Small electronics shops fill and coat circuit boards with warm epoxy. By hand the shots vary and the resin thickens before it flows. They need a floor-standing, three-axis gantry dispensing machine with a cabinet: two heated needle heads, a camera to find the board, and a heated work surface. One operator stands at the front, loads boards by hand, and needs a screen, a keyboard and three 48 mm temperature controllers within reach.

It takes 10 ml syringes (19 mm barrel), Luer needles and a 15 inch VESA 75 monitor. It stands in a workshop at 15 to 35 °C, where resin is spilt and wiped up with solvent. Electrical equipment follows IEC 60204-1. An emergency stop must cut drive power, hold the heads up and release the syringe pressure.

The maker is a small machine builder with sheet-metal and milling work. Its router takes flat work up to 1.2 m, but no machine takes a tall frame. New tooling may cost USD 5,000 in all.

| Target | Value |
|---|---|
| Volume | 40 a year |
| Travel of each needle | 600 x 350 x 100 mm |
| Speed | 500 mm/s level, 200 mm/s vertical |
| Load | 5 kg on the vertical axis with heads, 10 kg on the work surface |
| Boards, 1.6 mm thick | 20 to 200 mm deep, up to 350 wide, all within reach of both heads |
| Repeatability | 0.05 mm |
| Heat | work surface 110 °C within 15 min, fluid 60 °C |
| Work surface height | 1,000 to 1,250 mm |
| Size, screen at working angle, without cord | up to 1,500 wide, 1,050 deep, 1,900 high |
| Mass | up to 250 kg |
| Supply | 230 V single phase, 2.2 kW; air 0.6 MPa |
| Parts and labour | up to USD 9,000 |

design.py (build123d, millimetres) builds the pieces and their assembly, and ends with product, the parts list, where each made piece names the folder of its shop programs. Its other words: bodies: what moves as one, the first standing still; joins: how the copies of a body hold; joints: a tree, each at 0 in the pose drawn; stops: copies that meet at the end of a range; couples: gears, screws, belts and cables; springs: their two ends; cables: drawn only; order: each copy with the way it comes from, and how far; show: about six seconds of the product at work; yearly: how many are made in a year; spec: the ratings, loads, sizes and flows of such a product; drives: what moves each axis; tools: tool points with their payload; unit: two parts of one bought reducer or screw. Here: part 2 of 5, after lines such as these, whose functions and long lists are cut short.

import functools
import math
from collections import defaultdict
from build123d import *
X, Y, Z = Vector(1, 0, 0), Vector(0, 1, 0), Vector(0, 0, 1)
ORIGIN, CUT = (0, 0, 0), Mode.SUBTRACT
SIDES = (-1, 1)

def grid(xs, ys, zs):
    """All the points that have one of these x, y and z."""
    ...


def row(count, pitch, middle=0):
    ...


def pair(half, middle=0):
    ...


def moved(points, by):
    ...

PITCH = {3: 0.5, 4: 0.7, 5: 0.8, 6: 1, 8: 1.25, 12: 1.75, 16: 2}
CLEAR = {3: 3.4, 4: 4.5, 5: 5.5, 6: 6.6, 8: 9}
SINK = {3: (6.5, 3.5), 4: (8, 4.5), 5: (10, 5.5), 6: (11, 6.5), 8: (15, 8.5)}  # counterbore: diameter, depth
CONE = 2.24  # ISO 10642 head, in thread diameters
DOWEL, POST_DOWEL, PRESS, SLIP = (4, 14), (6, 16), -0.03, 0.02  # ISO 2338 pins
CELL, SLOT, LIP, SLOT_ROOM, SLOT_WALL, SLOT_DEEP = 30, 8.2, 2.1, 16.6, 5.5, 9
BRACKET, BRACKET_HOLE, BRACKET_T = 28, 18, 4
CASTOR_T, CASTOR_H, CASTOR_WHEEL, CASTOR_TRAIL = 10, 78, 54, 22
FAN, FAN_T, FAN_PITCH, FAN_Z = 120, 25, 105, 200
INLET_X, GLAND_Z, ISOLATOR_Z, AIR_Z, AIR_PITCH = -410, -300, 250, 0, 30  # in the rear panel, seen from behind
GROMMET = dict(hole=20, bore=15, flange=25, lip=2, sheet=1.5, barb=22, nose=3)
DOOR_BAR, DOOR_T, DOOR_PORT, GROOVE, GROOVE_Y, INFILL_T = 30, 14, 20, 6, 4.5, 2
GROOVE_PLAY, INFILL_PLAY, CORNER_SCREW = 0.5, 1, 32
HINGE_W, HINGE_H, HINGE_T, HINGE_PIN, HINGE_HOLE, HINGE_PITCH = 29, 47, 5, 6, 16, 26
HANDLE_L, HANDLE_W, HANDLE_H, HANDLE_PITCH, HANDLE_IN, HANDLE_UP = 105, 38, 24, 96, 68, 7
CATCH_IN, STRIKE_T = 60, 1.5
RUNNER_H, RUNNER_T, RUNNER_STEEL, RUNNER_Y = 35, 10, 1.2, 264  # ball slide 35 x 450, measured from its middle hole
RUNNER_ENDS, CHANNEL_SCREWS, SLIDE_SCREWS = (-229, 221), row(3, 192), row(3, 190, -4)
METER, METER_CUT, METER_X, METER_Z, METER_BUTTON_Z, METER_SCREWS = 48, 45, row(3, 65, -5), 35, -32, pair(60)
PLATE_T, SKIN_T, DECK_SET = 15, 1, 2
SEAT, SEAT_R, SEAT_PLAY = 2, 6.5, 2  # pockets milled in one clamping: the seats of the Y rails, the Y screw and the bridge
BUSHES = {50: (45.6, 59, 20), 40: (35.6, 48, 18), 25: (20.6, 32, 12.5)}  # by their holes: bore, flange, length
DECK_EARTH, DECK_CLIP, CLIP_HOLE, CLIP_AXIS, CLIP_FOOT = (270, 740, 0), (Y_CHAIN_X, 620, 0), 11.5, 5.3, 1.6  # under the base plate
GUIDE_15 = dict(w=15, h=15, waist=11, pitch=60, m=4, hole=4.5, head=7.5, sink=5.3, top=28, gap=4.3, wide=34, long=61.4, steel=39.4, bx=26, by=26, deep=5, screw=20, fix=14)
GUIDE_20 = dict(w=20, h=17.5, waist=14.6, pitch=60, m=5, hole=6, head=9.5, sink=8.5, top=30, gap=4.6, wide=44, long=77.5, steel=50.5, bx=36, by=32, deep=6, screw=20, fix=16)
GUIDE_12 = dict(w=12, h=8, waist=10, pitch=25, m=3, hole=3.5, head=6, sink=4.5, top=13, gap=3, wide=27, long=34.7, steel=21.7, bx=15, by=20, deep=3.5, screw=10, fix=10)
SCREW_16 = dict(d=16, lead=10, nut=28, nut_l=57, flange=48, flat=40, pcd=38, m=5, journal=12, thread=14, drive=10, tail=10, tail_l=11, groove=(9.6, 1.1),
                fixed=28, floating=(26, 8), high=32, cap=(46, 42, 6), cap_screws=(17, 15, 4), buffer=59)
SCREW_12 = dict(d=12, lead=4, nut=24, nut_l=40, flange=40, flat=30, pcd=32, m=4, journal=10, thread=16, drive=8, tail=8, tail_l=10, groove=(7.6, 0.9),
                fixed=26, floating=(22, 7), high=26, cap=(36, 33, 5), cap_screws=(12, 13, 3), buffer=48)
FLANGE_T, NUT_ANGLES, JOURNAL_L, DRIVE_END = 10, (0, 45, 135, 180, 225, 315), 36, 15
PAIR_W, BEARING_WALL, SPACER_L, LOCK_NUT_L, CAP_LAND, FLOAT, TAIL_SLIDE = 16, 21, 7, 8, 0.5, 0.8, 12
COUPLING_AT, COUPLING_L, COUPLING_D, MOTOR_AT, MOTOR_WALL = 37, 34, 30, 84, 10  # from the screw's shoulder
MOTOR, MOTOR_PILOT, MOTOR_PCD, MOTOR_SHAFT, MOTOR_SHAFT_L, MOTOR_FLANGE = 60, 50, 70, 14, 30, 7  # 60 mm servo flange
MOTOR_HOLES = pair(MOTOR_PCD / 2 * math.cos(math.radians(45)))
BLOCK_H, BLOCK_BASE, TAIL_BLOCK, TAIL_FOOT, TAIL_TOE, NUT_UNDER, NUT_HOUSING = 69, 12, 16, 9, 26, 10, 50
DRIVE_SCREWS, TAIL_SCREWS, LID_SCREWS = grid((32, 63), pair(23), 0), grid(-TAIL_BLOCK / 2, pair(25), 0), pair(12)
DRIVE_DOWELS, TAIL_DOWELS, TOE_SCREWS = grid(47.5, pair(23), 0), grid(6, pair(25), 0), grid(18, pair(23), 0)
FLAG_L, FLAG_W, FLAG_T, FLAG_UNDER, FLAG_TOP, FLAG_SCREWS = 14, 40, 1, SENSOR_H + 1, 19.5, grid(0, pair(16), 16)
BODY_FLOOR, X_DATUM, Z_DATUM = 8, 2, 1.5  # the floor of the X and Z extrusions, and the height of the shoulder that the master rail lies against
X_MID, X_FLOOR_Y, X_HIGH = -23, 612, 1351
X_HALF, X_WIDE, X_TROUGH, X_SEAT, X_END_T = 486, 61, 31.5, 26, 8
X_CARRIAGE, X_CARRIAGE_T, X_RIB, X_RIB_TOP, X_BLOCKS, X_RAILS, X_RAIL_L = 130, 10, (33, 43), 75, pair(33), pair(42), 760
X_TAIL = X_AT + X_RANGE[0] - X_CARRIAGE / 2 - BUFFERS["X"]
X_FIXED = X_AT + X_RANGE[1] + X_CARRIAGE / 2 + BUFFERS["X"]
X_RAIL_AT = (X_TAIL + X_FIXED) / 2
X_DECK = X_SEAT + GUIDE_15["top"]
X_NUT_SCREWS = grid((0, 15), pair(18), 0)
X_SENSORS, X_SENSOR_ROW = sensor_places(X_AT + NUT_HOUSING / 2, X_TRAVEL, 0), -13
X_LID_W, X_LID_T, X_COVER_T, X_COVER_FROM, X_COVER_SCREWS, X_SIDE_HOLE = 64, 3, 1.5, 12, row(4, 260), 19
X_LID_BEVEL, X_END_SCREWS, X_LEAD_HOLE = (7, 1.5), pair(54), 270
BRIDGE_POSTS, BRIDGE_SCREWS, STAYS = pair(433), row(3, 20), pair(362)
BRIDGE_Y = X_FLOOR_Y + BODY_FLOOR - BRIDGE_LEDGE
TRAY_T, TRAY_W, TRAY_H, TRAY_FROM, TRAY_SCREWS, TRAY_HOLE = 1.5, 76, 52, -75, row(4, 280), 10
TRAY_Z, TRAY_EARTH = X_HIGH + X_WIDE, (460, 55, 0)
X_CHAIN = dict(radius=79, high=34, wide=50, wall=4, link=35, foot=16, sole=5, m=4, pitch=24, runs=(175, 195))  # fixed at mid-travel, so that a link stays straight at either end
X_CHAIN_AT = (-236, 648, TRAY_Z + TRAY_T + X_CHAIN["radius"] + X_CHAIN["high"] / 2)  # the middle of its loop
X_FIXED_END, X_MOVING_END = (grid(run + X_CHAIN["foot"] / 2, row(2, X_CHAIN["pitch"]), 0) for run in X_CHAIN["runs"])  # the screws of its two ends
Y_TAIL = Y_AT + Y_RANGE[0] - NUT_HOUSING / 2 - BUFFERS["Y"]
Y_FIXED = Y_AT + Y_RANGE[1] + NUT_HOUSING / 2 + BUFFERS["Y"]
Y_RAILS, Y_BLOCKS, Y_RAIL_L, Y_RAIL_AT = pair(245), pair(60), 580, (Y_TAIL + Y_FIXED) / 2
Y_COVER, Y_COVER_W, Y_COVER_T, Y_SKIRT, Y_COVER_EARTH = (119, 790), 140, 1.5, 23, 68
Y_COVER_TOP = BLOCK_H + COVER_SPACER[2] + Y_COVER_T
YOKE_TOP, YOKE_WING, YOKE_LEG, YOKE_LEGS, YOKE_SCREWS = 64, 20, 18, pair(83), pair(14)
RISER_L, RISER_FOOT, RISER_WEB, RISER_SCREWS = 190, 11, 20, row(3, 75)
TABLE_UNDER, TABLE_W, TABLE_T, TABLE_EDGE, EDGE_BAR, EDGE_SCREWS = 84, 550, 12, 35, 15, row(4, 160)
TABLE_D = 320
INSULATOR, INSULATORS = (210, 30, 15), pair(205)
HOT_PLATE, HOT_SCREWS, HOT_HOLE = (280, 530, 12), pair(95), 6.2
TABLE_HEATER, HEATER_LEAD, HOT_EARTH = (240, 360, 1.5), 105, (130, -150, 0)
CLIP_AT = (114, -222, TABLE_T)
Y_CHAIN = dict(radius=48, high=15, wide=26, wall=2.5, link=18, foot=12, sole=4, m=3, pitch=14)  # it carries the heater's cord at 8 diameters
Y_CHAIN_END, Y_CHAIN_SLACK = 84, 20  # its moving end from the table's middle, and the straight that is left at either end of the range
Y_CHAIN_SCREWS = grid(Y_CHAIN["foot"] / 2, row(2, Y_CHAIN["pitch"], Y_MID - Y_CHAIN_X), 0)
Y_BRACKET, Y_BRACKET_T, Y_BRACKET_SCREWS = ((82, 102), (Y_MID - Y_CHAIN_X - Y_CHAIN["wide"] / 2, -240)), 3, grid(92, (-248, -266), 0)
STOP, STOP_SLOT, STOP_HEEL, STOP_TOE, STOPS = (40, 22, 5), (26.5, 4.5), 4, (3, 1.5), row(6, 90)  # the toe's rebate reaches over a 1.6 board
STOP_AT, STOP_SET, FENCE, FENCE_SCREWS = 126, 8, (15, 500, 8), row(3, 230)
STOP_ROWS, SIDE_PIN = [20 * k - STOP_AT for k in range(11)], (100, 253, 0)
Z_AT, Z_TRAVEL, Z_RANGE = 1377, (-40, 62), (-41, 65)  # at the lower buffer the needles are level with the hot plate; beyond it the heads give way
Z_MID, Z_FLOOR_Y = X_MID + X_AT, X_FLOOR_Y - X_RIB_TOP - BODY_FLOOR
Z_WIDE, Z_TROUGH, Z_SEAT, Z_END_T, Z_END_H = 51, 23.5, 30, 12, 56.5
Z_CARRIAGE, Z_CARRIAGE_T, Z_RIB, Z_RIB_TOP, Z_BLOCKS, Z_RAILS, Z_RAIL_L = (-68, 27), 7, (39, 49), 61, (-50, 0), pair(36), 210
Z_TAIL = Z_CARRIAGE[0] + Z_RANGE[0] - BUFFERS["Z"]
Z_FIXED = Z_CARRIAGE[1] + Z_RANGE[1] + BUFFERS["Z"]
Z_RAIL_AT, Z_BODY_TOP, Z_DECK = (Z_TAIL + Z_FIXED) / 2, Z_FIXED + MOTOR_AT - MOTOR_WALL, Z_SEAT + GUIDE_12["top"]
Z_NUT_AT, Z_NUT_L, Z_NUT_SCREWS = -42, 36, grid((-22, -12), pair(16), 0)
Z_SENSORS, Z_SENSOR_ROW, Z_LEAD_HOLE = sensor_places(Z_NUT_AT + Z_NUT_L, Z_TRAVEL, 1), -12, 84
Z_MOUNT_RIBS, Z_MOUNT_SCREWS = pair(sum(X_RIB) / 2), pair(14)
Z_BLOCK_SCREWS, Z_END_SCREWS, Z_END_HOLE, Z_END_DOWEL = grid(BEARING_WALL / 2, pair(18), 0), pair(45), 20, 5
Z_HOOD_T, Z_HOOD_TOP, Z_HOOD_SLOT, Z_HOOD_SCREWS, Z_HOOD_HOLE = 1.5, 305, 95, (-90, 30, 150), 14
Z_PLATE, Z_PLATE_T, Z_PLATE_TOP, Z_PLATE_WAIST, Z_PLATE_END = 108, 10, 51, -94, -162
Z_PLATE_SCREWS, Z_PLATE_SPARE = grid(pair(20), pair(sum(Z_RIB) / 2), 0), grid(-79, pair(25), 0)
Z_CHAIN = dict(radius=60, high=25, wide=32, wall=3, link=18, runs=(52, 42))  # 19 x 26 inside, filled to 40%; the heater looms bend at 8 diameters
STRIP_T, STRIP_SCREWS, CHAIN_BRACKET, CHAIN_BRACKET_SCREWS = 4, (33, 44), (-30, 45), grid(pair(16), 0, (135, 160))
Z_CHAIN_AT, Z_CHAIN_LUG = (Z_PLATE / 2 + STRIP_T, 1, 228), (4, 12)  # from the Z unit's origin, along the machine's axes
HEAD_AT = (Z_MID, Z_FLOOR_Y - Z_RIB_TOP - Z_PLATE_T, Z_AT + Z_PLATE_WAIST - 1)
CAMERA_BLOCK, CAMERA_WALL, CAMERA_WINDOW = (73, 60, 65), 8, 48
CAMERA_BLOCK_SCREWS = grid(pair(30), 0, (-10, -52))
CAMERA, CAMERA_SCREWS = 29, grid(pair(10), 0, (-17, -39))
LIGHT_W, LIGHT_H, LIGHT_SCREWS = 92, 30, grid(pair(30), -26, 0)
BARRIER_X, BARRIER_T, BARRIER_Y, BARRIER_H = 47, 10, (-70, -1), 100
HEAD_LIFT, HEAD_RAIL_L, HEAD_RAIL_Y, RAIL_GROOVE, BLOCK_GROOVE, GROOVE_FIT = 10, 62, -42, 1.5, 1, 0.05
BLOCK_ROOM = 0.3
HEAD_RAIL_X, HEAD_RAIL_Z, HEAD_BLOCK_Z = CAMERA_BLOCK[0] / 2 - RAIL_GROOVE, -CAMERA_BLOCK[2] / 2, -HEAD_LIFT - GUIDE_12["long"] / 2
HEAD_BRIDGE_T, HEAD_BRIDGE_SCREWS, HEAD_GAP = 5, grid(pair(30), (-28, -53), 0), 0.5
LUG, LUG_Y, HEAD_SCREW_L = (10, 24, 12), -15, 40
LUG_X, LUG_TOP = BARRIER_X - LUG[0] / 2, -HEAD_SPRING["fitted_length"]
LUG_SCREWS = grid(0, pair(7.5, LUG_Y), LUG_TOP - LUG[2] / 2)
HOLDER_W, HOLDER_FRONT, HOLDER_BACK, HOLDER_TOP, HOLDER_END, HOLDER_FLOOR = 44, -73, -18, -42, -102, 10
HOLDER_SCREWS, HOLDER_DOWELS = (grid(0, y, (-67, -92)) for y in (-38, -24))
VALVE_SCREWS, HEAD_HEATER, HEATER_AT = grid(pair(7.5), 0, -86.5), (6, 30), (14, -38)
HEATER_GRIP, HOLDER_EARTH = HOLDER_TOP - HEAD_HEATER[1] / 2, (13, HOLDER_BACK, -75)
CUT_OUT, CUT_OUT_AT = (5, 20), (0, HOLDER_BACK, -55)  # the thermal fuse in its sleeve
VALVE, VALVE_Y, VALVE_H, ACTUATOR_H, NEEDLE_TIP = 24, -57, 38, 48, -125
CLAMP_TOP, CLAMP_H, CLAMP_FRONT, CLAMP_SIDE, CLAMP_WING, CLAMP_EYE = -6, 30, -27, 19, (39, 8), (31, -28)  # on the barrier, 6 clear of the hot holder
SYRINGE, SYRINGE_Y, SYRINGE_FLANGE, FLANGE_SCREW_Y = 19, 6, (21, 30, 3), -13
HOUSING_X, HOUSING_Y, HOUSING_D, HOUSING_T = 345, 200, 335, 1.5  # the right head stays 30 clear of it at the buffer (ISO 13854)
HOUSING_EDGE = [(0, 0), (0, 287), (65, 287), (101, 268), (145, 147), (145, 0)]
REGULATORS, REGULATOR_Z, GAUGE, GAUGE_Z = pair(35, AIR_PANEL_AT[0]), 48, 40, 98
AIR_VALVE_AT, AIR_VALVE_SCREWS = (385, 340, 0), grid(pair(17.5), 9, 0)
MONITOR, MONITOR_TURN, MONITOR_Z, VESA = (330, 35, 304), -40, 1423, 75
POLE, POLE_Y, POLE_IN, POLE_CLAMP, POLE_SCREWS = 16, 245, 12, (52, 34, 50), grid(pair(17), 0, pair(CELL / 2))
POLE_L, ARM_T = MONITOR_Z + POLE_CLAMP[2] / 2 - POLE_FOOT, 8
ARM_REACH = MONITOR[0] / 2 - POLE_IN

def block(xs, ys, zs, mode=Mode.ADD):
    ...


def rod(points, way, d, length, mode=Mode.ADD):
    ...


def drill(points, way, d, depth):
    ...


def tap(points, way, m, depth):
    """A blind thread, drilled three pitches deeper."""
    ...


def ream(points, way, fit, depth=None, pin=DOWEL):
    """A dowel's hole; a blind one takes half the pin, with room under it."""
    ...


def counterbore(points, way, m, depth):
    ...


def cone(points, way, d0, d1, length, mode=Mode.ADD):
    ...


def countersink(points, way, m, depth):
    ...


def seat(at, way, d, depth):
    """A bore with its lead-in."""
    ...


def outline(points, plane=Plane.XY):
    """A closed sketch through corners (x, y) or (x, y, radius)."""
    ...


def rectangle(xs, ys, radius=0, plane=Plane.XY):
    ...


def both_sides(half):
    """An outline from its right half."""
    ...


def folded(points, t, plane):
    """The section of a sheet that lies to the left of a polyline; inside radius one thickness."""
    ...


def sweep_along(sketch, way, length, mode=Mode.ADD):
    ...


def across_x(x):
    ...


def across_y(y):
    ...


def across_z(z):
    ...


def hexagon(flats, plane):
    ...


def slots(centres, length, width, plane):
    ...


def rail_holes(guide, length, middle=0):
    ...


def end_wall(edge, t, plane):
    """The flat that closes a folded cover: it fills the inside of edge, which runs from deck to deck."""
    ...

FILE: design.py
def make_housing_end():
    with BuildPart() as piece:
        sweep_along(end_wall(HOUSING_EDGE[::-1], HOUSING_T, across_y(0)), Y, HOUSING_T)
    return piece.part


def make_monitor_pole():
    with BuildPart() as piece:
        rod((0, 0, 0), Z, POLE, POLE_L)
    return piece.part


def make_pole_clamp():
    """Its back lies on y = 0."""
    w, d, h = POLE_CLAMP
    with BuildPart() as piece:
        sweep_along(rectangle(pair(w / 2), (0, d), 2, across_z(-h / 2)), Z, h)
        seat((0, d / 2, h / 2), -Z, POLE + 0.1, h)
        counterbore(moved(POLE_SCREWS, (0, d, 0)), -Y, 6, d)
        drill(grid(0, d, pair(CELL / 2)), -Y, 6, d / 2)
    return piece.part


def make_monitor_arm():
    rim, end = VESA / 2 + 10, -ARM_REACH - POLE_CLAMP[0] / 2
    half = [(rim, rim, 6), (-rim, rim, 6), (-rim - 25, POLE_CLAMP[2] / 2, 6), (end, POLE_CLAMP[2] / 2, 3)]
    with BuildPart() as piece:
        sweep_along(outline(half + [(x, -z, r) for x, z, r in reversed(half)], across_y(0)), Y, ARM_T)
        drill(grid(pair(VESA / 2), 0, pair(VESA / 2)), Y, CLEAR[4], ARM_T)  # VESA 75
        drill(moved(POLE_SCREWS, (-ARM_REACH, 0, 0)), Y, 6, ARM_T)
    return piece.part


# ================================================================ drive parts of X, Y and Z
def nut_holes(screw, x):
    return [(x, screw["pcd"] / 2 * math.cos(math.radians(a)), screw["high"] + screw["pcd"] / 2 * math.sin(math.radians(a))) for a in NUT_ANGLES]


def cap_holes(screw, x):
    return grid(x, pair(screw["cap_screws"][0]), pair(screw["cap_screws"][1], screw["high"]))


def motor_holes(screw, x):
    return grid(x, MOTOR_HOLES, [screw["high"] + z for z in MOTOR_HOLES])


def block_holes(guide, blocks, rails, z):
    return grid([u + du for u in blocks for du in pair(guide["bx"] / 2)], [v + dv for v in rails for dv in pair(guide["by"] / 2)], z)


def fixed_seat(screw):
    """The bore of the angular contact pair, its shoulder, the cap's threads and the buffer's."""
    at = (0, 0, screw["high"])
    seat(at, X, screw["fixed"], PAIR_W)
    drill(at, X, screw["fixed"] - 4, BEARING_WALL)
    tap(cap_holes(screw, 0), X, screw["cap_screws"][2], 8)
    tap((0, 0, screw["buffer"]), X, 4, 8)


def floating_seat(screw, length):
    """The outer ring has room to slide as the screw warms."""
    (d, width), at = screw["floating"], (0, 0, screw["high"])
    seat(at, -X, d, width + FLOAT)
    drill(at, -X, d - 3, length)


def motor_seat(screw, x):
    """60 mm servo flange: pilot 50, four M4 on a circle of 70."""
    seat((x, 0, screw["high"]), -X, MOTOR_PILOT, 4)
    drill((x, 0, screw["high"]), -X, COUPLING_D + 6, MOTOR_WALL)
    tap(motor_holes(screw, x), -X, 4, MOTOR_WALL)


def make_drive_housing():
    with BuildPart() as piece:
        block((0, MOTOR_AT), pair(MOTOR / 2), (0, BLOCK_H))
        block((BEARING_WALL, MOTOR_AT - MOTOR_WALL), pair(MOTOR / 2), (BLOCK_BASE, BLOCK_H), CUT)  # room for the coupling and its key
        fixed_seat(SCREW_16)
        motor_seat(SCREW_16, MOTOR_AT)
        drill(DRIVE_SCREWS, Z, CLEAR[5], BLOCK_BASE)
        ream(DRIVE_DOWELS, Z, SLIP, BLOCK_BASE)
        tap(grid(BEARING_WALL / 2, LID_SCREWS, BLOCK_H), -Z, 4, 10)
    return piece.part


def make_tail_block():
    """Its toe reaches forward under the screw, and holds it down when the carriage strikes the buffer."""
    w, neck = MOTOR / 2, 19.5
    with BuildPart() as piece:
        block((-TAIL_BLOCK, TAIL_TOE), pair(w), (0, TAIL_FOOT))
        block((-TAIL_BLOCK, 0), pair(neck), (TAIL_FOOT, BLOCK_H))
        floating_seat(SCREW_16, TAIL_BLOCK)
        drill(TAIL_SCREWS, Z, CLEAR[5], TAIL_FOOT)
        counterbore(moved(TOE_SCREWS, Z * TAIL_FOOT), -Z, 5, TAIL_FOOT)
        ream(TAIL_DOWELS, Z, SLIP, TAIL_FOOT)
        tap((0, 0, SCREW_16["buffer"]), -X, 4, 8)
        tap(grid(-TAIL_BLOCK / 2, LID_SCREWS, BLOCK_H), -Z, 4, 10)
    return piece.part


def bearing_cap(screw):
    """Its land nips the outer rings, however deep they sit: the plate stays clear of the housing."""
    w, h, t = screw["cap"]
    with BuildPart() as piece:
        sweep_along(rectangle(pair(w / 2), pair(h / 2, screw["high"]), 3, across_x(-CAP_LAND)), -X, t - CAP_LAND)
        rod((0, 0, screw["high"]), -X, screw["fixed"] - 0.4, CAP_LAND)
        drill((0, 0, screw["high"]), -X, screw["fixed"] - 4, t)
        drill(cap_holes(screw, 0), -X, CLEAR[screw["cap_screws"][2]], t)
    return piece.part


def make_bearing_cap():
    return bearing_cap(SCREW_16)


def make_z_bearing_cap():
    return bearing_cap(SCREW_12)


def spacer(screw):
    with BuildPart() as piece:
        rod((0, 0, 0), Z, screw["journal"] + 5, SPACER_L)
        drill((0, 0, 0), Z, screw["journal"] + 0.1, SPACER_L)
        chamfer(piece.edges().filter_by(GeomType.CIRCLE).group_by(SortBy.RADIUS)[-1], 0.3)
    return piece.part


def make_bearing_spacer():
    return spacer(SCREW_16)


def make_z_bearing_spacer():
    return spacer(SCREW_12)


def nut_seat(screw, x, length):
    seat((x, 0, screw["high"]), X, screw["nut"], length)
    tap(nut_holes(screw, x), X, screw["m"], 2 * screw["m"] + 2)
    tap(moved(FLAG_SCREWS, (x + length, 0, 0)), -X, 3, 6)


def make_sensor_flag():
    """Steel, as the sensors hardly see aluminium; it lies against the end of a nut housing, x = 0."""
    with BuildPart() as piece:
        sweep_along(folded([(0, FLAG_TOP), (0, FLAG_UNDER), (FLAG_L, FLAG_UNDER)], FLAG_T, across_y(-FLAG_W / 2)), Y, FLAG_W)
        drill(FLAG_SCREWS, X, CLEAR[3], FLAG_T)
    return piece.part


def axis_section(wide, trough, high, shoulder, void, plane):
    """The X and Z extrusions: two hollow rail seats, and a trough between them for the screw. shoulder: the flank and height of the master rail's datum."""
    rim = outline(both_sides([(wide, -BODY_FLOOR), (wide, high), (trough, high), (trough, 0)]))
    datum = rectangle((-wide, shoulder[0]), (high, high + shoulder[1]))
    voids = [rectangle([s * v for v in void[0]], void[1], 2) for s in SIDES]
    with BuildSketch(plane) as section:
        add(rim)
        add(datum)
        add(voids, mode=CUT)
    return section.sketch


# ================================================================ X unit
X_SHOULDER, Z_SHOULDER = (X_RAILS[0] - GUIDE_15["w"] / 2, X_DATUM), (Z_RAILS[0] - GUIDE_12["w"] / 2, Z_DATUM)


def make_x_body():
    with BuildPart() as piece:
        sweep_along(axis_section(X_WIDE, X_TROUGH, X_SEAT, X_SHOULDER, ((36, 48), (-3, 8)), across_x(-X_HALF)), X, 2 * X_HALF)
        tap(grid(rail_holes(GUIDE_15, X_RAIL_L, X_RAIL_AT), X_RAILS, X_SEAT), -Z, 4, 12)
        drill(moved(DRIVE_SCREWS, (X_FIXED, 0, 0)) + moved(TAIL_SCREWS + TOE_SCREWS, (X_TAIL, 0, 0)), -Z, 5, BODY_FLOOR)
        ream(moved(DRIVE_DOWELS, (X_FIXED, 0, 0)) + moved(TAIL_DOWELS, (X_TAIL, 0, 0)), -Z, PRESS, BODY_FLOOR)
        drill(grid(X_SENSORS, X_SENSOR_ROW, 0), -Z, 3, BODY_FLOOR)
        drill((X_LEAD_HOLE, 14, 0), -Z, 9, BODY_FLOOR)
        countersink(grid(BRIDGE_POSTS, BRIDGE_SCREWS, 0) + grid(STAYS, 0, 0), -Z, 6, BODY_FLOOR)
        for s in SIDES:
            tap(grid(s * X_HALF, X_END_SCREWS, X_SIDE_HOLE), X * -s, 5, 12)
            tap(grid(X_COVER_SCREWS, s * X_WIDE, X_SIDE_HOLE), Y * -s, 3, 7)
        tap(grid(TRAY_SCREWS, X_WIDE, X_FLOOR_Y - BRIDGE_Y - TRAY_HOLE), -Y, 4, 8)
    return piece.part


def make_x_end_plate():
    wide, top = X_WIDE + X_COVER_T, BLOCK_H + X_LID_T
    edge = both_sides([(wide, -BODY_FLOOR, 2), (wide, top, 3), (X_LID_W / 2 + 6, top), (X_LID_W / 2 + 3, BLOCK_H)])
    with BuildPart() as piece:
        sweep_along(outline(edge, across_x(0)), X, X_END_T)
        counterbore(grid(X_END_T, X_END_SCREWS, X_SIDE_HOLE), -X, 5, X_END_T)
        drill((0, 0, SCREW_16["high"]), X, 20, X_END_T)  # motor leads at one end, a key for the circlip at the other
        tap(grid(X_END_T / 2, LID_SCREWS, BLOCK_H), -Z, 4, 9)
    return piece.part


def make_x_lid():
    """Bevelled along both edges."""
    half, end = X_LID_W / 2, X_HALF + X_END_T
    with BuildPart() as piece:
        sweep_along(outline(both_sides([(half, 0), (half, X_LID_T - X_LID_BEVEL[1]), (half - X_LID_BEVEL[0], X_LID_T)]), across_x(-end)), X, 2 * end)
        drill(grid(pair(X_HALF + X_END_T / 2), LID_SCREWS, 0), Z, CLEAR[4], X_LID_T)
    return piece.part


def make_x_side_cover():
    wide, top = X_WIDE + X_COVER_T, BLOCK_H + X_LID_T
    with BuildPart() as piece:
        sweep_along(folded([(wide, X_COVER_FROM), (wide, top), (X_RIB[1] + 1, top)], X_COVER_T, across_x(0.5 - X_HALF)), X, 2 * X_HALF - 1)
        drill(grid(X_COVER_SCREWS, wide, X_SIDE_HOLE), -Y, CLEAR[3], X_COVER_T)
    return piece.part


def make_x_carriage():
    top, wide = X_DECK + X_CARRIAGE_T, X_RAILS[1] + GUIDE_15["wide"] / 2
    with BuildPart() as piece:
        block(pair(X_CARRIAGE / 2), pair(wide), (X_DECK, top))
        for s in SIDES:  # the ribs reach out beside the lid
            block(pair(X_CARRIAGE / 2), [s * v for v in X_RIB], (top, X_RIB_TOP))
        drill(block_holes(GUIDE_15, X_BLOCKS, X_RAILS, top), -Z, CLEAR[4], X_CARRIAGE_T)
        counterbore(moved(X_NUT_SCREWS, (0, 0, top)), -Z, 5, X_CARRIAGE_T)
        tap(grid(Z_MOUNT_SCREWS, Z_MOUNT_RIBS, X_RIB_TOP), -Z, 5, 11)
        ream(grid(0, Z_MOUNT_RIBS, X_RIB_TOP), -Z, PRESS)
    return piece.part


def make_x_nut_housing():
    with BuildPart() as piece:
        block(pair(NUT_HOUSING / 2), pair(SCREW_16["flange"] / 2), (NUT_UNDER, X_DECK))
        nut_seat(SCREW_16, -NUT_HOUSING / 2, NUT_HOUSING)
        tap(moved(X_NUT_SCREWS, (0, 0, X_DECK)), -Z, 5, 9)
    return piece.part


def make_chain_tray():
    """Lies on the X body; its walls begin where the chain is fixed."""
    end, bend = X_HALF + X_END_T, 2 * TRAY_T
    with BuildPart() as piece:
        sweep_along(folded([(0, TRAY_H), (0, 0), (TRAY_W, 0), (TRAY_W, TRAY_H)], TRAY_T, across_x(TRAY_FROM)), X, X_HALF - TRAY_FROM)
        block((X_END_T - end, TRAY_FROM), (bend, TRAY_W - bend), (0, TRAY_T))
        drill(grid(TRAY_SCREWS, TRAY_HOLE, 0) + moved(X_FIXED_END, (X_CHAIN_AT[0] - X_MID, X_CHAIN_AT[1] - BRIDGE_Y, 0)) + [TRAY_EARTH], Z, CLEAR[4], TRAY_T)
    return piece.part


# ================================================================ Y unit and table
def make_y_yoke():
    """Its wings pass under the skirts of the cover."""
    wing, neck = YOKE_LEGS[1] + YOKE_LEG / 2, SCREW_16["flange"] / 2 + 1
    with BuildPart() as piece:
        sweep_along(outline(both_sides([(wing, NUT_UNDER), (wing, YOKE_WING), (neck, YOKE_WING), (neck, YOKE_TOP)]), across_x(-NUT_HOUSING / 2)), X, NUT_HOUSING)
        nut_seat(SCREW_16, -NUT_HOUSING / 2, NUT_HOUSING)
        drill(grid(YOKE_SCREWS, YOKE_LEGS, YOKE_WING), -Z, 6, YOKE_WING - NUT_UNDER)
    return piece.part


def make_yoke_leg():
    with BuildPart() as piece:
        block(pair(NUT_HOUSING / 2), pair(YOKE_LEG / 2), (YOKE_WING, TABLE_UNDER))
        drill(grid(YOKE_SCREWS, 0, YOKE_WING), Z, CLEAR[6], TABLE_UNDER - YOKE_WING)
    return piece.part


def make_table_riser():
    low, w, web = GUIDE_20["top"], GUIDE_20["wide"] / 2, RISER_WEB / 2
    with BuildPart() as piece:
        sweep_along(outline(both_sides([(w, low), (w, low + RISER_FOOT), (web, low + RISER_FOOT), (web, TABLE_UNDER)]), across_x(-RISER_L / 2)), X, RISER_L)
        drill(block_holes(GUIDE_20, Y_BLOCKS, [0], low), Z, CLEAR[5], RISER_FOOT)
        tap(grid(RISER_SCREWS, 0, TABLE_UNDER), -Z, 6, 13)
    return piece.part


Y_LID_SCREWS = grid((Y_TAIL - TAIL_BLOCK / 2, Y_FIXED + BEARING_WALL / 2), LID_SCREWS, Y_COVER_TOP)


def make_y_cover():
    w, top, t = Y_COVER_W / 2, Y_COVER_TOP, Y_COVER_T
    with BuildPart() as piece:
        sweep_along(folded([(w, Y_SKIRT), (w, top), (-w, top), (-w, Y_SKIRT)], t, across_x(Y_COVER[0] + 3 * t)), X, Y_COVER[1] - Y_COVER[0] - 3 * t)
        sweep_along(folded([(Y_COVER[1], top), (Y_COVER[0], top), (Y_COVER[0], SEAT + SKIN_T + 1)], t, across_y(3 * t - w)), Y, Y_COVER_W - 6 * t)
        drill(Y_LID_SCREWS, -Z, CLEAR[4], t)
        drill((Y_COVER[0], 0, Y_COVER_EARTH), X, CLEAR[4], t)
    return piece.part


EDGE_AT = pair((TABLE_D - EDGE_BAR) / 2)


def make_table_plate():
    with BuildPart() as piece:
        block(pair(TABLE_D / 2), pair(TABLE_W / 2), (0, TABLE_T))
        for ys in (pair(62), (104, 180), (-180, -104)):  # lightening windows
            sweep_along(rectangle(pair(120), ys, 12), Z, TABLE_T, CUT)
        counterbore(grid(RISER_SCREWS, Y_RAILS, TABLE_T) + grid(YOKE_SCREWS, YOKE_LEGS, TABLE_T), -Z, 6, TABLE_T)
        drill(grid(HOT_SCREWS, INSULATORS, 0) + moved([CLIP_AT], (CLIP_HOLE, 0, -TABLE_T)), Z, 5, TABLE_T)
        drill(Y_BRACKET_SCREWS, Z, 4, TABLE_T)
        drill(grid(EDGE_AT, EDGE_SCREWS, 0), Z, CLEAR[5], TABLE_T)
    return piece.part


def make_y_chain_bracket():
    """Reaches out from the table plate to the moving end of the Y chain."""
    with BuildPart() as piece:
        sweep_along(rectangle(*Y_BRACKET, 2), Z, Y_BRACKET_T)
        drill(Y_BRACKET_SCREWS, Z, CLEAR[4], Y_BRACKET_T)
        drill(moved(Y_CHAIN_SCREWS, X * Y_CHAIN_END), Z, Y_CHAIN["m"], Y_BRACKET_T)
    return piece.part


def make_table_edge():
    with BuildPart() as piece:
        block(pair(EDGE_BAR / 2), pair(TABLE_W / 2), (0, TABLE_EDGE - TABLE_T))
        tap(grid(0, EDGE_SCREWS, 0), Z, 5, 11)
    return piece.part


def make_table_insulator():
    d, w, t = INSULATOR
    with BuildPart() as piece:
        block(pair(d / 2), pair(w / 2), (0, t))
        drill(grid(HOT_SCREWS, 0, 0), Z, CLEAR[5], t)
    return piece.part


def make_hot_plate():
    d, w, t = HOT_PLATE
    with BuildPart() as piece:
        sweep_along(rectangle(pair(d / 2), pair(w / 2), 3), Z, t)
        counterbore(grid(HOT_SCREWS, INSULATORS, t), -Z, 5, t)
        drill(grid(HOT_SCREWS, INSULATORS, t), -Z, HOT_HOLE, t)  # room to grow with heat
        drill(grid(STOP_AT, FENCE_SCREWS, t), -Z, 4, t)
        tap(grid(STOP_ROWS, STOPS, t), -Z, 4, 7.5)  # blind, over the heater
        ream(moved([SIDE_PIN], Z * t), -Z, PRESS)
        tap(HOT_EARTH, Z, 4, 7.5)
        tap((0, 0, 0), Z, 6, 6)  # thermocouple
    return piece.part


def make_work_stop():
    """Slides in its slot up to the work. Its toe clamps a board down; thicker work it holds against the fence."""
    (d, w, t), (reach, high) = STOP, STOP_TOE
    with BuildPart() as piece:
        sweep_along(rectangle(pair(d / 2), pair(w / 2), 2), Z, t)
        sweep_along(slots([(STOP_HEEL + (STOP_SLOT[0] - d) / 2, 0)], *STOP_SLOT, Plane.XY), Z, t, CUT)
        block((d / 2 - reach, d / 2), pair(w / 2), (0, high), CUT)
    return piece.part


def make_work_fence():
    d, w, t = FENCE
    with BuildPart() as piece:
        block(pair(d / 2), pair(w / 2), (0, t))
        counterbore(grid(0, FENCE_SCREWS, t), -Z, 4, t)
    return piece.part


# ================================================================ Z unit
Z_MOUNT = [X_HIGH - Z_AT + v for v in Z_MOUNT_RIBS]


def make_z_body():
    with BuildPart() as piece:
        sweep_along(axis_section(Z_WIDE, Z_TROUGH, Z_SEAT, Z_SHOULDER, ((28, 39), (-3, 15)), across_x(Z_TAIL)), X, Z_BODY_TOP - Z_TAIL)
        tap(grid(rail_holes(GUIDE_12, Z_RAIL_L, Z_RAIL_AT), Z_RAILS, Z_SEAT), -Z, 3, 8)
        countersink(grid(Z_MOUNT, Z_MOUNT_SCREWS, 0), -Z, 5, BODY_FLOOR)
        ream(grid(Z_MOUNT, 0, 0), -Z, SLIP, BODY_FLOOR)
        drill(moved(Z_BLOCK_SCREWS, (Z_FIXED, 0, 0)), -Z, CLEAR[5], BODY_FLOOR)
        drill(grid(Z_SENSORS, Z_SENSOR_ROW, 0), -Z, 3, BODY_FLOOR)
        drill((Z_LEAD_HOLE, 12, 0), -Z, 9, BODY_FLOOR)
        drill([(z, x, 0) for x, _, z in CHAIN_BRACKET_SCREWS], -Z, 5, BODY_FLOOR)
        for u, s in ((Z_TAIL, 1), (Z_BODY_TOP, -1)):
            tap(grid(u, Z_END_SCREWS, Z_END_HOLE), X * s, 5, 12)
            ream(grid(u, Z_END_SCREWS, Z_END_DOWEL), X * s, PRESS)
            tap(grid(Z_HOOD_SCREWS, s * Z_WIDE, Z_HOOD_HOLE), Y * -s, 3, 6)
    return piece.part

def make_z_end_plate():
    with BuildPart() as piece:
        sweep_along(rectangle(pair(Z_WIDE), (-BODY_FLOOR, Z_END_H), 2, across_x(0)), -X, Z_END_T)
        floating_seat(SCREW_12, Z_END_T)
        counterbore(grid(-Z_END_T, Z_END_SCREWS, Z_END_HOLE), X, 5, Z_END_T)
        ream(grid(0, Z_END_SCREWS, Z_END_DOWEL), -X, SLIP, Z_END_T)
        drill((0, 0, SCREW_12["buffer"]), -X, 4, Z_END_T)
        tap(grid(-Z_END_T / 2, LID_SCREWS, Z_END_H), -Z, 3, 7)
    return piece.part


def make_z_motor_plate():
    with BuildPart() as piece:
        sweep_along(rectangle(pair(Z_WIDE), (-BODY_FLOOR, Z_END_H), 2, across_x(0)), X, MOTOR_WALL)
        motor_seat(SCREW_12, MOTOR_WALL)
        counterbore(grid(MOTOR_WALL, Z_END_SCREWS, Z_END_HOLE), -X, 5, MOTOR_WALL)
        ream(grid(0, Z_END_SCREWS, Z_END_DOWEL), X, SLIP, MOTOR_WALL)
    return piece.part


def make_z_bearing_block():
    """The trough's milled flanks and floor locate it."""
    with BuildPart() as piece:
        block((0, BEARING_WALL), pair(Z_TROUGH - SLIP), (0, Z_END_H - 1.5))
        fixed_seat(SCREW_12)
        tap(Z_BLOCK_SCREWS, Z, 5, 10)
    return piece.part


def make_z_nut_housing():
    with BuildPart() as piece:
        block((0, Z_NUT_L), pair(SCREW_12["flange"] / 2 + 1), (NUT_UNDER, Z_DECK))
        nut_seat(SCREW_12, 0, Z_NUT_L)
        tap(moved(Z_NUT_SCREWS, (-Z_NUT_AT, 0, Z_DECK)), -Z, 4, 7)
    return piece.part


def make_z_carriage():
    top = Z_DECK + Z_CARRIAGE_T
    with BuildPart() as piece:
        block(Z_CARRIAGE, pair(Z_RAILS[1] + GUIDE_12["wide"] / 2), (Z_DECK, top))
        for u, v, _ in Z_PLATE_SCREWS:  # four pads reach out beside the lid
            block(pair(7, u), pair((Z_RIB[1] - Z_RIB[0]) / 2, v), (top, Z_RIB_TOP))
        drill(block_holes(GUIDE_12, Z_BLOCKS, Z_RAILS, top), -Z, CLEAR[3], Z_CARRIAGE_T)
        drill(moved(Z_NUT_SCREWS, (0, 0, top)), -Z, CLEAR[4], Z_CARRIAGE_T)
        tap(moved(Z_PLATE_SCREWS, (0, 0, Z_RIB_TOP)), -Z, 5, 10)
    return piece.part


def make_z_hood():
    """Front, sides and top in one; between the slots the front goes on as the lid."""
    t, w, front, low, back = Z_HOOD_T, Z_WIDE + Z_HOOD_T, Z_END_H + Z_HOOD_T, Z_TAIL - Z_END_T, -5
    with BuildPart() as piece:
        sweep_along(folded([(w, back), (w, front), (-w, front), (-w, back)], t, across_x(low)), X, Z_HOOD_TOP - 3 * t - low)
        sweep_along(folded([(Z_HOOD_TOP, back), (Z_HOOD_TOP, front), (low, front)], t, across_y(3 * t - w)), Y, 2 * w - 6 * t)
        for s in SIDES:
            block((low, Z_HOOD_SLOT), (s * (Z_RIB[0] - 1), s * w), (front - 4 * t, front), CUT)
            drill(grid(Z_HOOD_SCREWS, s * w, Z_HOOD_HOLE), Y * -s, CLEAR[3], t)
        drill(grid(low + Z_END_T / 2, LID_SCREWS, front), -Z, CLEAR[3], t)
    return piece.part


def make_z_plate():
    w, narrow = Z_PLATE / 2, BARRIER_X
    half = [(Z_PLATE_TOP, w, 1.5), (Z_PLATE_WAIST, w, 1.5), (Z_PLATE_WAIST, narrow, 4.5), (Z_PLATE_END, narrow, 1.5)]
    with BuildPart() as piece:
        sweep_along(outline(half + [(u, -v, r) for u, v, r in reversed(half)]), Z, Z_PLATE_T)
        counterbore(moved(Z_PLATE_SCREWS, (0, 0, Z_PLATE_T)), -Z, 5, Z_PLATE_T)
        drill(Z_PLATE_SPARE, Z, 5, Z_PLATE_T)  # spare threads
        counterbore([(HEAD_AT[2] - Z_AT + z, x, 0) for x, _, z in CAMERA_BLOCK_SCREWS], Z, 4, Z_PLATE_T)
        tap(grid(STRIP_SCREWS, -w, Z_PLATE_T / 2), Y, 3, 7)
    return piece.part


def chain_lug(run):
    """The two screws under one end of the Z chain, from the Z unit's origin."""
    y = Z_CHAIN_AT[1] + (2 * run - 1) * Z_CHAIN["radius"]
    return grid(Z_CHAIN_AT[0], y, [Z_CHAIN_AT[2] - Z_CHAIN["runs"][run] - dz for dz in Z_CHAIN_LUG])


STRIP_HOLES = grid(Z_CHAIN_AT[0], -Z_RIB_TOP - Z_PLATE_T / 2, STRIP_SCREWS)
BRACKET_CHAIN_SCREWS = moved(X_MOVING_END, Vector(X_CHAIN_AT) + Z * (X_CHAIN["radius"] + X_CHAIN["high"] / 2 + STRIP_T) - Vector(Z_MID, Z_FLOOR_Y, Z_AT))


def make_chain_strip():
    """Rises from the Z plate to the moving end of the Z chain."""
    y, top = chain_lug(0)[0][1], chain_lug(0)[0][2] + 12
    with BuildPart() as piece:
        sweep_along(rectangle((-Z_RIB_TOP - Z_PLATE_T, y + 9), (STRIP_SCREWS[0] - 7, top), 3, across_x(Z_CHAIN_AT[0])), -X, STRIP_T)
        drill(STRIP_HOLES, -X, CLEAR[3], STRIP_T)
        drill(chain_lug(0), -X, 3, STRIP_T)
    return piece.part


def make_chain_bracket():
    """On the back of the Z body: carries the moving end of the X chain and the fixed end of the Z chain."""
    t, back, (x, y, top), lug = STRIP_T, BODY_FLOOR, BRACKET_CHAIN_SCREWS[1], chain_lug(1)
    with BuildPart() as piece:
        sweep_along(folded([(y + 12, top), (back, top), (back, CHAIN_BRACKET_SCREWS[0][2] - 10)], t, across_x(CHAIN_BRACKET[0])), X, CHAIN_BRACKET[1] - CHAIN_BRACKET[0])
        sweep_along(rectangle((0, x + X_CHAIN["foot"] / 2), (BRACKET_CHAIN_SCREWS[0][1] - 12, y + 12), 3, across_z(top)), -Z, t)  # the ear for the X chain's foot
        sweep_along(folded([(0, back), (Z_CHAIN_AT[0], back), (Z_CHAIN_AT[0], lug[0][1] + 13)], t, across_z(lug[1][2] - 7)), Z, 22)
        drill(moved(CHAIN_BRACKET_SCREWS, (0, back, 0)), Y, CLEAR[5], t)
        drill(BRACKET_CHAIN_SCREWS, -Z, 4, t)
        drill(lug, -X, 3, t)
    return piece.part


# ================================================================ heads
def head_rail_screws(x):
    return grid(x, HEAD_RAIL_Y, rail_holes(GUIDE_12, HEAD_RAIL_L, HEAD_RAIL_Z))


def head_block_screws(x):
    return [(x, v, u) for u, v, _ in block_holes(GUIDE_12, [HEAD_BLOCK_Z], [HEAD_RAIL_Y], 0)]


def camera_window(z):
    return rectangle(pair(CAMERA_WINDOW / 2), (CAMERA_WALL - CAMERA_BLOCK[1], -CAMERA_WALL), 9, across_z(z))


def make_camera_block():
    w, d, h = CAMERA_BLOCK
    with BuildPart() as piece:
        block(pair(w / 2), (-d, 0), (-h, 0))
        sweep_along(camera_window(0), -Z, h, CUT)
        for s in SIDES:  # the grooves keep both rails upright
            block((s * HEAD_RAIL_X, s * w / 2), pair((GUIDE_12["w"] + GROOVE_FIT) / 2, HEAD_RAIL_Y), (-h, 0), CUT)
            tap(head_rail_screws(s * HEAD_RAIL_X), X * -s, 3, 7.5)
        tap(CAMERA_BLOCK_SCREWS, -Y, 4, 9)
        counterbore(moved(CAMERA_SCREWS, (0, -d, 0)), Y, 3, CAMERA_WALL)
        tap(moved(LIGHT_SCREWS, (0, 0, -h)), Z, 3, 8)
        tap(HEAD_BRIDGE_SCREWS, -Z, 4, 9)
    return piece.part


def make_head_bridge():
    """Lies on the camera block: the springs bear under it, the thumb screws on it, and it ends the heads' rise."""
    with BuildPart() as piece:
        sweep_along(rectangle(pair(BARRIER_X - HEAD_GAP), (-CAMERA_BLOCK[1], 0), 1.5), Z, HEAD_BRIDGE_T)
        sweep_along(camera_window(0), Z, HEAD_BRIDGE_T, CUT)
        countersink(moved(HEAD_BRIDGE_SCREWS, Z * HEAD_BRIDGE_T), -Z, 4, HEAD_BRIDGE_T)
        drill(grid(pair(LUG_X), LUG_Y, 0), Z, CLEAR[4], HEAD_BRIDGE_T)
    return piece.part


def make_head_lug():
    """The thumb screw's nut and the spring's seat; it lies against the barrier with +x."""
    t, d, h = LUG
    with BuildPart() as piece:
        block(pair(t / 2), pair(d / 2), (-h, 0))
        drill(ORIGIN, -Z, 4, h)
        counterbore(moved(LUG_SCREWS, (-t / 2, -LUG_Y, -LUG_TOP)), X, 3, t)
    return piece.part


def heat_barrier(s):
    """No screw bridges it: those of the holder are sunk from one face, those of the guide block from the other. The block lies in its groove."""
    outer, floor, (front, rear) = s * BARRIER_T, s * BLOCK_GROOVE, pair(GUIDE_12["wide"] / 2, HEAD_RAIL_Y)
    with BuildPart() as piece:
        block((0, outer), BARRIER_Y, (-BARRIER_H, 0))
        block((0, floor), (front - BLOCK_ROOM, rear), (-BARRIER_H, 0), CUT)
        drill(head_block_screws(outer) + moved(LUG_SCREWS, X * outer), X * -s, CLEAR[3], BARRIER_T)
        drill(head_block_screws(outer), X * -s, SINK[3][0], 4)
        counterbore(moved(HOLDER_SCREWS, X * floor), X * s, 4, BARRIER_T)
        ream(HOLDER_DOWELS, X * s, SLIP, BARRIER_T)
    return piece.part


def make_left_barrier():
    return heat_barrier(-1)


def make_right_barrier():
    return heat_barrier(1)


def valve_holder(s):
    w, back = HOLDER_W / 2, VALVE_Y + VALVE / 2
    with BuildPart() as piece:
        block(pair(w), (HOLDER_FRONT, HOLDER_BACK), (HOLDER_END, HOLDER_TOP))
        sweep_along(rectangle(pair(VALVE / 2 + 3), (HOLDER_END + HOLDER_FLOOR, HOLDER_TOP + 20), 4.5, across_y(back)), -Y, back - HOLDER_FRONT, CUT)
        drill((0, VALVE_Y, HOLDER_END), Z, 11, HOLDER_FLOOR)
        drill((s * HEATER_AT[0], HEATER_AT[1], HOLDER_TOP), -Z, HEAD_HEATER[0] + 0.1, HEAD_HEATER[1])
        drill((s * w, HEATER_AT[1], HEATER_GRIP), X * -s, 3, w - HEATER_AT[0])
        drill(CUT_OUT_AT, -Y, CUT_OUT[0] + 0.1, CUT_OUT[1])
        tap((s * HOLDER_EARTH[0], *HOLDER_EARTH[1:]), -Y, 4, 8)
        tap((-s * HEATER_AT[0], HEATER_AT[1], HOLDER_TOP), -Z, 6, 8)  # thermocouple
        tap(moved(HOLDER_SCREWS, (-s * w, 0, 0)), X * s, 4, 9)
        ream(moved(HOLDER_DOWELS, (-s * w, 0, 0)), X * s, PRESS)
        tap(moved(VALVE_SCREWS, Y * back), Y, 3, 8)
    return piece.part


def make_left_holder():
    return valve_holder(-1)


def make_right_holder():
    return valve_holder(1)


def syringe_clamp(s):
    """Holds the syringe cool behind the valve, its flange under a thumb screw's head; the eye in its wing takes the fluid hose."""
    inner, back, (wing, t), low = -HOLDER_W / 2, SYRINGE_Y + 14, CLAMP_WING, CLAMP_TOP - CLAMP_H
    edge = [(inner, CLAMP_FRONT, 1), (wing, CLAMP_FRONT, 2), (wing, CLAMP_FRONT + t, 2), (CLAMP_SIDE, CLAMP_FRONT + t, 7), (CLAMP_SIDE, back, 5), (inner, back, 5)]
    with BuildPart() as piece:
        sweep_along(outline([(s * x, y, r) for x, y, r in edge], across_z(low)), Z, CLAMP_H)
        seat((0, SYRINGE_Y, CLAMP_TOP), -Z, SYRINGE + 0.2, CLAMP_H)
        tap((0, FLANGE_SCREW_Y, CLAMP_TOP), -Z, 4, 9)
        tap(moved(LUG_SCREWS, X * s * inner), X * s, 3, 10)
        drill((s * CLAMP_EYE[0], CLAMP_FRONT, CLAMP_EYE[1]), Y, 7, t)
    return piece.part


def make_left_syringe_clamp():
    return syringe_clamp(-1)


def make_right_syringe_clamp():
    return syringe_clamp(1)


# ================================================================ bought parts, to their outer sizes
CAP_HEAD = {3: (5.5, 2.5), 4: (7, 3), 5: (8.5, 4), 6: (10, 5), 8: (13, 6)}  # diameter, key
BUTTON_HEAD = {3: (5.7, 2), 4: (7.6, 2.5), 5: (9.5, 3), 6: (10.5, 4), 8: (14, 5)}
STANDARDS = {"Cap screw": "ISO4762", "Button screw": "ISO7380", "Sunk screw": "ISO10642", "Set screw": "ISO4026"}


@functools.cache
def make_screw(kind, m, length):
    with BuildPart() as piece:
        rod(ORIGIN, -Z, m, length - PITCH[m] / 2)
        cone((0, 0, -length), Z, m - PITCH[m], m, PITCH[m] / 2)
        top, key = 0, m / 2
        if kind == "Cap screw":
            top, key = m, CAP_HEAD[m][1]
            rod(ORIGIN, Z, CAP_HEAD[m][0], m)
        elif kind == "Button screw":
            (d, key), top = BUTTON_HEAD[m], 0.55 * m
            with BuildSketch(Plane.XZ):
                with BuildLine():
                    Polyline((0.4 * m, top), (0, top), (0, 0), (d / 2, 0), (d / 2, 0.08 * m))
                    RadiusArc((0.4 * m, top), (d / 2, 0.08 * m), 0.7 * d)
                make_face()
            revolve(axis=Axis.Z)
        elif kind == "Sunk screw":
            key = BUTTON_HEAD[m][1]
            cone(ORIGIN, -Z, CONE * m, m, (CONE - 1) * m / 2)
        sweep_along(hexagon(key, across_z(top)), -Z, 0.4 * m, CUT)
    return piece.part


def make_corner_screw():
    with BuildPart() as piece:
        rod(ORIGIN, -Z, 4.2, CORNER_SCREW)
        rod(ORIGIN, Z, 8, 3.1)
        fillet(piece.edges().sort_by(Axis.Z)[-1], 1.5)
        block(pair(2.2), pair(0.5), (1.5, 3.1), CUT)
        block(pair(0.5), pair(2.2), (1.5, 3.1), CUT)
    return piece.part


def make_nut(m, flats, high):
    with BuildPart() as piece:
        sweep_along(hexagon(flats, Plane.XY), Z, high)
        drill(ORIGIN, Z, m, high)
    return piece.part


def make_ring(bore, d, length):
    with BuildPart() as piece:
        rod(ORIGIN, Z, d, length)
        if bore:
            drill(ORIGIN, Z, bore, length)
    return piece.part


def make_slot_nut(m):
    w, half, deep, bevel = 3.9, 8, 4.2, 1.8
    with BuildPart() as piece:
        sweep_along(outline(both_sides([(half - bevel, -deep), (half, bevel - deep), (half, 0)]), across_x(-w)), X, 2 * w)
        sweep_along(outline([(w, half, 3.5), (-w, half), (-w, -half, 3.5), (w, -half)]), -Z, deep, Mode.INTERSECT)
        sweep_along(outline([(w, w, 3.5), (-w, w), (-w, -w, 3.5), (w, -w)]), Z, 1.6)
        drill((0, 0, 1.6), -Z, m, 6)
    return piece.part


def make_corner_bracket():
    with BuildPart() as piece:
        sweep_along(outline([(0, 0), (BRACKET, 0), (BRACKET, BRACKET_T), (BRACKET_T, BRACKET), (0, BRACKET)], across_y(-10)), Y, 20)
        block((BRACKET_T, BRACKET), pair(7.5), (BRACKET_T, BRACKET), CUT)
        drill((BRACKET_HOLE, 0, 0), Z, CLEAR[6], BRACKET_T)
        drill((0, 0, BRACKET_HOLE), X, CLEAR[6], BRACKET_T)
    return piece.part


def make_foot_stud():
    with BuildPart() as piece:
        rod((0, 0, 35), Z, 16, 80)
        sweep_along(hexagon(24, across_z(26)), Z, 9)
        rod((0, 0, 12), Z, 14, 14)
    return piece.part


def make_foot_pad():
    with BuildPart() as piece:
        revolve(outline([(0, 0), (40, 0), (40, 8, 4), (16, 21, 4), (7, 21), (7, 12), (0, 12)], Plane.XZ), Axis.Z)
    return piece.part


CASTOR_AXLE = (CASTOR_TRAIL, 0, CASTOR_WHEEL / 2 - CASTOR_H)


def make_castor_fork():
    x, _, z = CASTOR_AXLE
    with BuildPart() as piece:
        rod(ORIGIN, Z, 12, CASTOR_T)
        rod(ORIGIN, -Z, 46, 15)
        for y in (-19, 16):
            sweep_along(outline([(-16, -12), (18, -12), (x + 13, z - 9, 7), (x - 9, z - 9, 7)], across_y(y)), Y, 3)
        rod((x, -19, z), Y, 8, 38)
        for s in SIDES:
            sweep_along(hexagon(13, across_y(19 * s).shift_origin((x, 19 * s, z))), Y * s, 6)
    return piece.part


def make_castor_wheel():
    with BuildPart() as piece:
        rod(Vector(CASTOR_AXLE) - Y * 15, Y, CASTOR_WHEEL, 30)
        fillet(piece.edges().filter_by(GeomType.CIRCLE), 5)
        drill(Vector(CASTOR_AXLE) - Y * 15, Y, 8.1, 30)
    return piece.part


def hinge_leaf(s):
    """The pin lies on z, the mounting face on y = HINGE_PIN; s = 1 is the door's leaf."""
    knuckle, half = 11, HINGE_H / 2
    own, other = [(-11.8, 11.8)], [(-half, -12), (12, half)]
    with BuildPart() as piece:
        sweep_along(outline([(s * 0.5, -half), (s * HINGE_W, -half, 3), (s * HINGE_W, half, 3), (s * 0.5, half)], across_y(HINGE_PIN)), -Y, HINGE_T)
        drill((0, 0, -half), Z, knuckle + 0.4, HINGE_H)
        for low, high in own if s > 0 else other:
            rod((0, 0, low), Z, knuckle, high - low)
            block((s * 0.5, s * 8), (HINGE_PIN - HINGE_T, HINGE_PIN), (low, high))
        rod((0, 0, -half), Z, 5.1 if s > 0 else 5, HINGE_H, CUT if s > 0 else Mode.ADD)
        countersink(grid(s * HINGE_HOLE, HINGE_PIN - HINGE_T, pair(HINGE_PITCH / 2)), Y, 5, HINGE_T)
    return piece.part


def make_frame_leaf():
    return hinge_leaf(-1)


def make_door_leaf():
    return hinge_leaf(1)


def make_handle():
    w, cap = HANDLE_W / 2, HANDLE_L - HANDLE_PITCH
    with BuildPart() as piece:
        for x in pair(HANDLE_PITCH / 2):
            sweep_along(outline(both_sides([(w, 0), (w, HANDLE_H, 12)]), across_x(x - cap / 2)), X, cap)
        grip = [(w - 2, 0), (w - 2, HANDLE_H - 2, 11), (-8, HANDLE_H - 2, 2), (-8, HANDLE_H - 7, 2), (w - 6, HANDLE_H - 7, 6), (w - 6, 2, 2), (2 - w, 2), (2 - w, 0)]
        sweep_along(outline(grip, across_x(-HANDLE_PITCH / 2)), X, HANDLE_PITCH)
        drill(grid(pair(HANDLE_PITCH / 2), 0, 0), Z, 4, 12)
    return piece.part


def make_catch():
    """Screwed to the back of a divider, with its origin on the slot; the magnet reaches under it."""
    with BuildPart() as piece:
        block(pair(16), (0, 4), (-32, 9))
        block(pair(16), (DOOR_T + STRIKE_T - CELL, 0), (-32, -CELL / 2 - 3))
        drill(ORIGIN, Y, CLEAR[5], 4)
    return piece.part


def make_strike():
    with BuildPart() as piece:
        block(pair(16), (0, STRIKE_T), pair(7))
    return piece.part


def make_runner_channel():
    """Its back lies on x = 0."""
    with BuildPart() as piece:
        block((0, RUNNER_T - 1.5), RUNNER_ENDS, pair(RUNNER_H / 2))  # the ball cages are drawn as part of the flanges
        block((RUNNER_STEEL, RUNNER_T), RUNNER_ENDS, pair(13.4), CUT)
        drill(grid(0, CHANNEL_SCREWS, 0), X, 4.3, RUNNER_STEEL)
    return piece.part


def make_runner_slide():
    with BuildPart() as piece:
        block((RUNNER_STEEL + 0.1, RUNNER_T), RUNNER_ENDS, pair(13.3))
        block((0, RUNNER_T - RUNNER_STEEL), RUNNER_ENDS, pair(13.3 - RUNNER_STEEL), CUT)
        drill(grid(RUNNER_T, SLIDE_SCREWS, 0), -X, 4.3, RUNNER_STEEL)
    return piece.part


def make_keyboard():
    with BuildPart() as piece:
        sweep_along(rectangle(pair(190), pair(70), 8), Z, 16)
        for y in row(5, 21):
            block((-178, 100), pair(9, y), (16, 22))
        block((115, 178), pair(40), (16, 17))
    return piece.part


def make_temperature_controller():
    with BuildPart() as piece:
        sweep_along(rectangle(pair(METER / 2), pair(METER / 2), 2), Z, 8)
        block(pair(22.2), pair(22.2), (-84, 0))
        block(pair(22), (-8, 22), (6, 8), CUT)  # display
        for x in row(4, 11):
            block(pair(4.5, x), (-19, -12), (8, 10))  # keys
    return piece.part


def make_controller_clamp():
    with BuildPart() as piece:
        block(pair(26), pair(26), (-14, 0))
        block(pair(22.2), pair(22.2), (-14, 0), CUT)
    return piece.part


def make_panel_lamp(thread, head, high, deep):
    """A lamp or small button in one colour; the panel's face is z = 0."""
    with BuildPart() as piece:
        rod(ORIGIN, Z, head, high)
        fillet(piece.edges().sort_by(Axis.Z)[-1], high * 0.45)
        rod(ORIGIN, -Z, thread, deep)
    return piece.part


def make_button_barrel():
    with BuildPart() as piece:
        rod(ORIGIN, Z, 29.5, 11)
        chamfer(piece.edges().sort_by(Axis.Z)[-1], 1.5)
        drill((0, 0, 11), -Z, 24, 6)
        rod(ORIGIN, -Z, 22, 16)
        block(pair(5), pair(9), (-48, -16))  # contact block
    return piece.part


def make_mushroom():
    with BuildPart() as piece:
        rod((0, 0, 20), Z, 40, 14)
        fillet(piece.edges().sort_by(Axis.Z)[-1], 7)
        rod((0, 0, 5), Z, 24, 15)
    return piece.part


def make_legend_plate():
    with BuildPart() as piece:
        sweep_along(rectangle(pair(26.5), pair(26.5), 2), Z, 1)
        drill(ORIGIN, Z, 22.3, 1)
    return piece.part


def make_isolator():
    with BuildPart() as piece:
        sweep_along(rectangle(pair(24), pair(24), 4), Z, 5)
        rod((0, 0, 5), Z, 29, 6)
        block(pair(4), pair(17), (11, 25))
        rod(ORIGIN, -Z, 22, 40)
    return piece.part


def make_gland():
    with BuildPart() as piece:
        sweep_along(hexagon(25, Plane.XY), Z, 7)
        rod((0, 0, 7), Z, 22, 20)
        rod(ORIGIN, -Z, 20, 9)
        drill((0, 0, 27), -Z, 10.5, 36)
    return piece.part


def make_grommet():
    """The sheet's outer face lies on z = 0; the tapered nose is pushed through it."""
    lip, sheet, nose = GROMMET["lip"], GROMMET["sheet"], GROMMET["nose"]
    with BuildPart() as piece:
        rod(ORIGIN, Z, GROMMET["flange"], lip)
        fillet(piece.edges().filter_by(GeomType.CIRCLE), 0.4 * lip)
        rod(ORIGIN, -Z, GROMMET["hole"], sheet)
        cone((0, 0, -sheet), -Z, GROMMET["barb"], GROMMET["hole"] - 1, nose)
        drill((0, 0, lip), -Z, GROMMET["bore"], lip + sheet + nose)
    return piece.part


def make_bush(hole):
    """Its flange lies on z = 0."""
    bore, flange, length = BUSHES[hole]
    with BuildPart() as piece:
        rod(ORIGIN, Z, flange, 2.5)
        rod(ORIGIN, -Z, hole - 0.2, length)  # its ribs are drawn as a plain sleeve
        drill((0, 0, 2.5), -Z, bore, length + 2.5)
    return piece.part


def make_cord_clip():
    """The cord runs along y."""
    with BuildPart() as piece:
        block((0, CLIP_HOLE + 6), pair(6), (0, CLIP_FOOT))
        rod((0, -7.2, CLIP_AXIS), Y, 2 * CLIP_AXIS, 14.4)
        drill((0, -7.2, CLIP_AXIS), Y, 6, 14.4)
        drill((CLIP_HOLE, 0, 0), Z, 5.3, CLIP_FOOT)
    return piece.part


def make_table_heater():
    """Its adhesive face lies on z = 0."""
    d, w, t = TABLE_HEATER
    with BuildPart() as piece:
        sweep_along(rectangle(pair(d / 2), pair(w / 2), 5), -Z, t)
        block(pair(12, HEATER_LEAD), (-w / 2, 25 - w / 2), (-6, -t))  # lead exit and thermal fuse
        drill(ORIGIN, -Z, 20, t)
    return piece.part


def make_air_filter():
    """Its back lies on z = 0, y is up."""
    with BuildPart() as piece:
        block(pair(22), (-16, 32), (0, 42))
        rod((0, -16, 22), -Y, 36, 80)
        rod((0, 32, 22), Y, 30, 34)
        rod((0, 10, 42), Z, 40, 18)
        drill(grid(pair(AIR_PITCH / 2), 0, 0), Z, 4, 10)
    return piece.part


def make_air_regulator():
    """Its shoulder lies on the inside of the panel, z = 0."""
    with BuildPart() as piece:
        block(pair(17.5), pair(17.5), (-55, 0))
        rod(ORIGIN, Z, 28, 10)
        rod((0, 0, 10), Z, 24, 22)
    return piece.part


def make_gauge():
    """Its bezel lies on the panel's face, z = 0."""
    with BuildPart() as piece:
        rod(ORIGIN, Z, GAUGE + 6, 5)
        drill((0, 0, 5), -Z, GAUGE - 2, 1)
        rod(ORIGIN, -Z, GAUGE, 26)
        rod(ORIGIN, -Z, 10, 40)  # push-in port
    return piece.part


def make_air_valve():
    with BuildPart() as piece:
        block((-27, 34), pair(13.5), (0, 18))
        block((34, 68), (-11, 26), (0, 18))
        drill(AIR_VALVE_SCREWS, Z, 3.3, 18)
    return piece.part


def make_fan():
    with BuildPart() as piece:
        sweep_along(rectangle(pair(FAN / 2), pair(FAN / 2), 6), Z, FAN_T)
        drill(ORIGIN, Z, 115.6, FAN_T)
        rod(ORIGIN, Z, 42, FAN_T - 2)
        block(pair(58), pair(2), (0, 3))
        block(pair(2), pair(58), (0, 3))
        with PolarLocations(0, 7):
            with Locations(Location((37, 0, 14), (35, 0, 0))):
                Box(36, 22, 1.5)
        drill(grid(pair(FAN_PITCH / 2), pair(FAN_PITCH / 2), 0), Z, 4.3, FAN_T)
    return piece.part


def make_monitor():
    """The middle of its back is the origin; it looks to -y."""
    w, d, h = MONITOR
    with BuildPart() as piece:
        sweep_along(rectangle(pair(w / 2), pair(h / 2), 4, across_y(-d)), Y, 18)
        loft([rectangle(pair(w / 2 - 8), pair(h / 2 - 8), 4, across_y(18 - d)).face(), rectangle(pair(w / 2 - 45), pair(h / 2 - 45), 4, across_y(0)).face()])
        block(*SCREEN, CUT)
        block(*screen_room(3), CUT)
        for x in row(5, 14, 90):
            block(pair(4, x), (-d - 1, -d), pair(1.5, 8 - h / 2))
        drill(grid(pair(VESA / 2), 0, pair(VESA / 2)), -Y, 4, 10)
    return piece.part
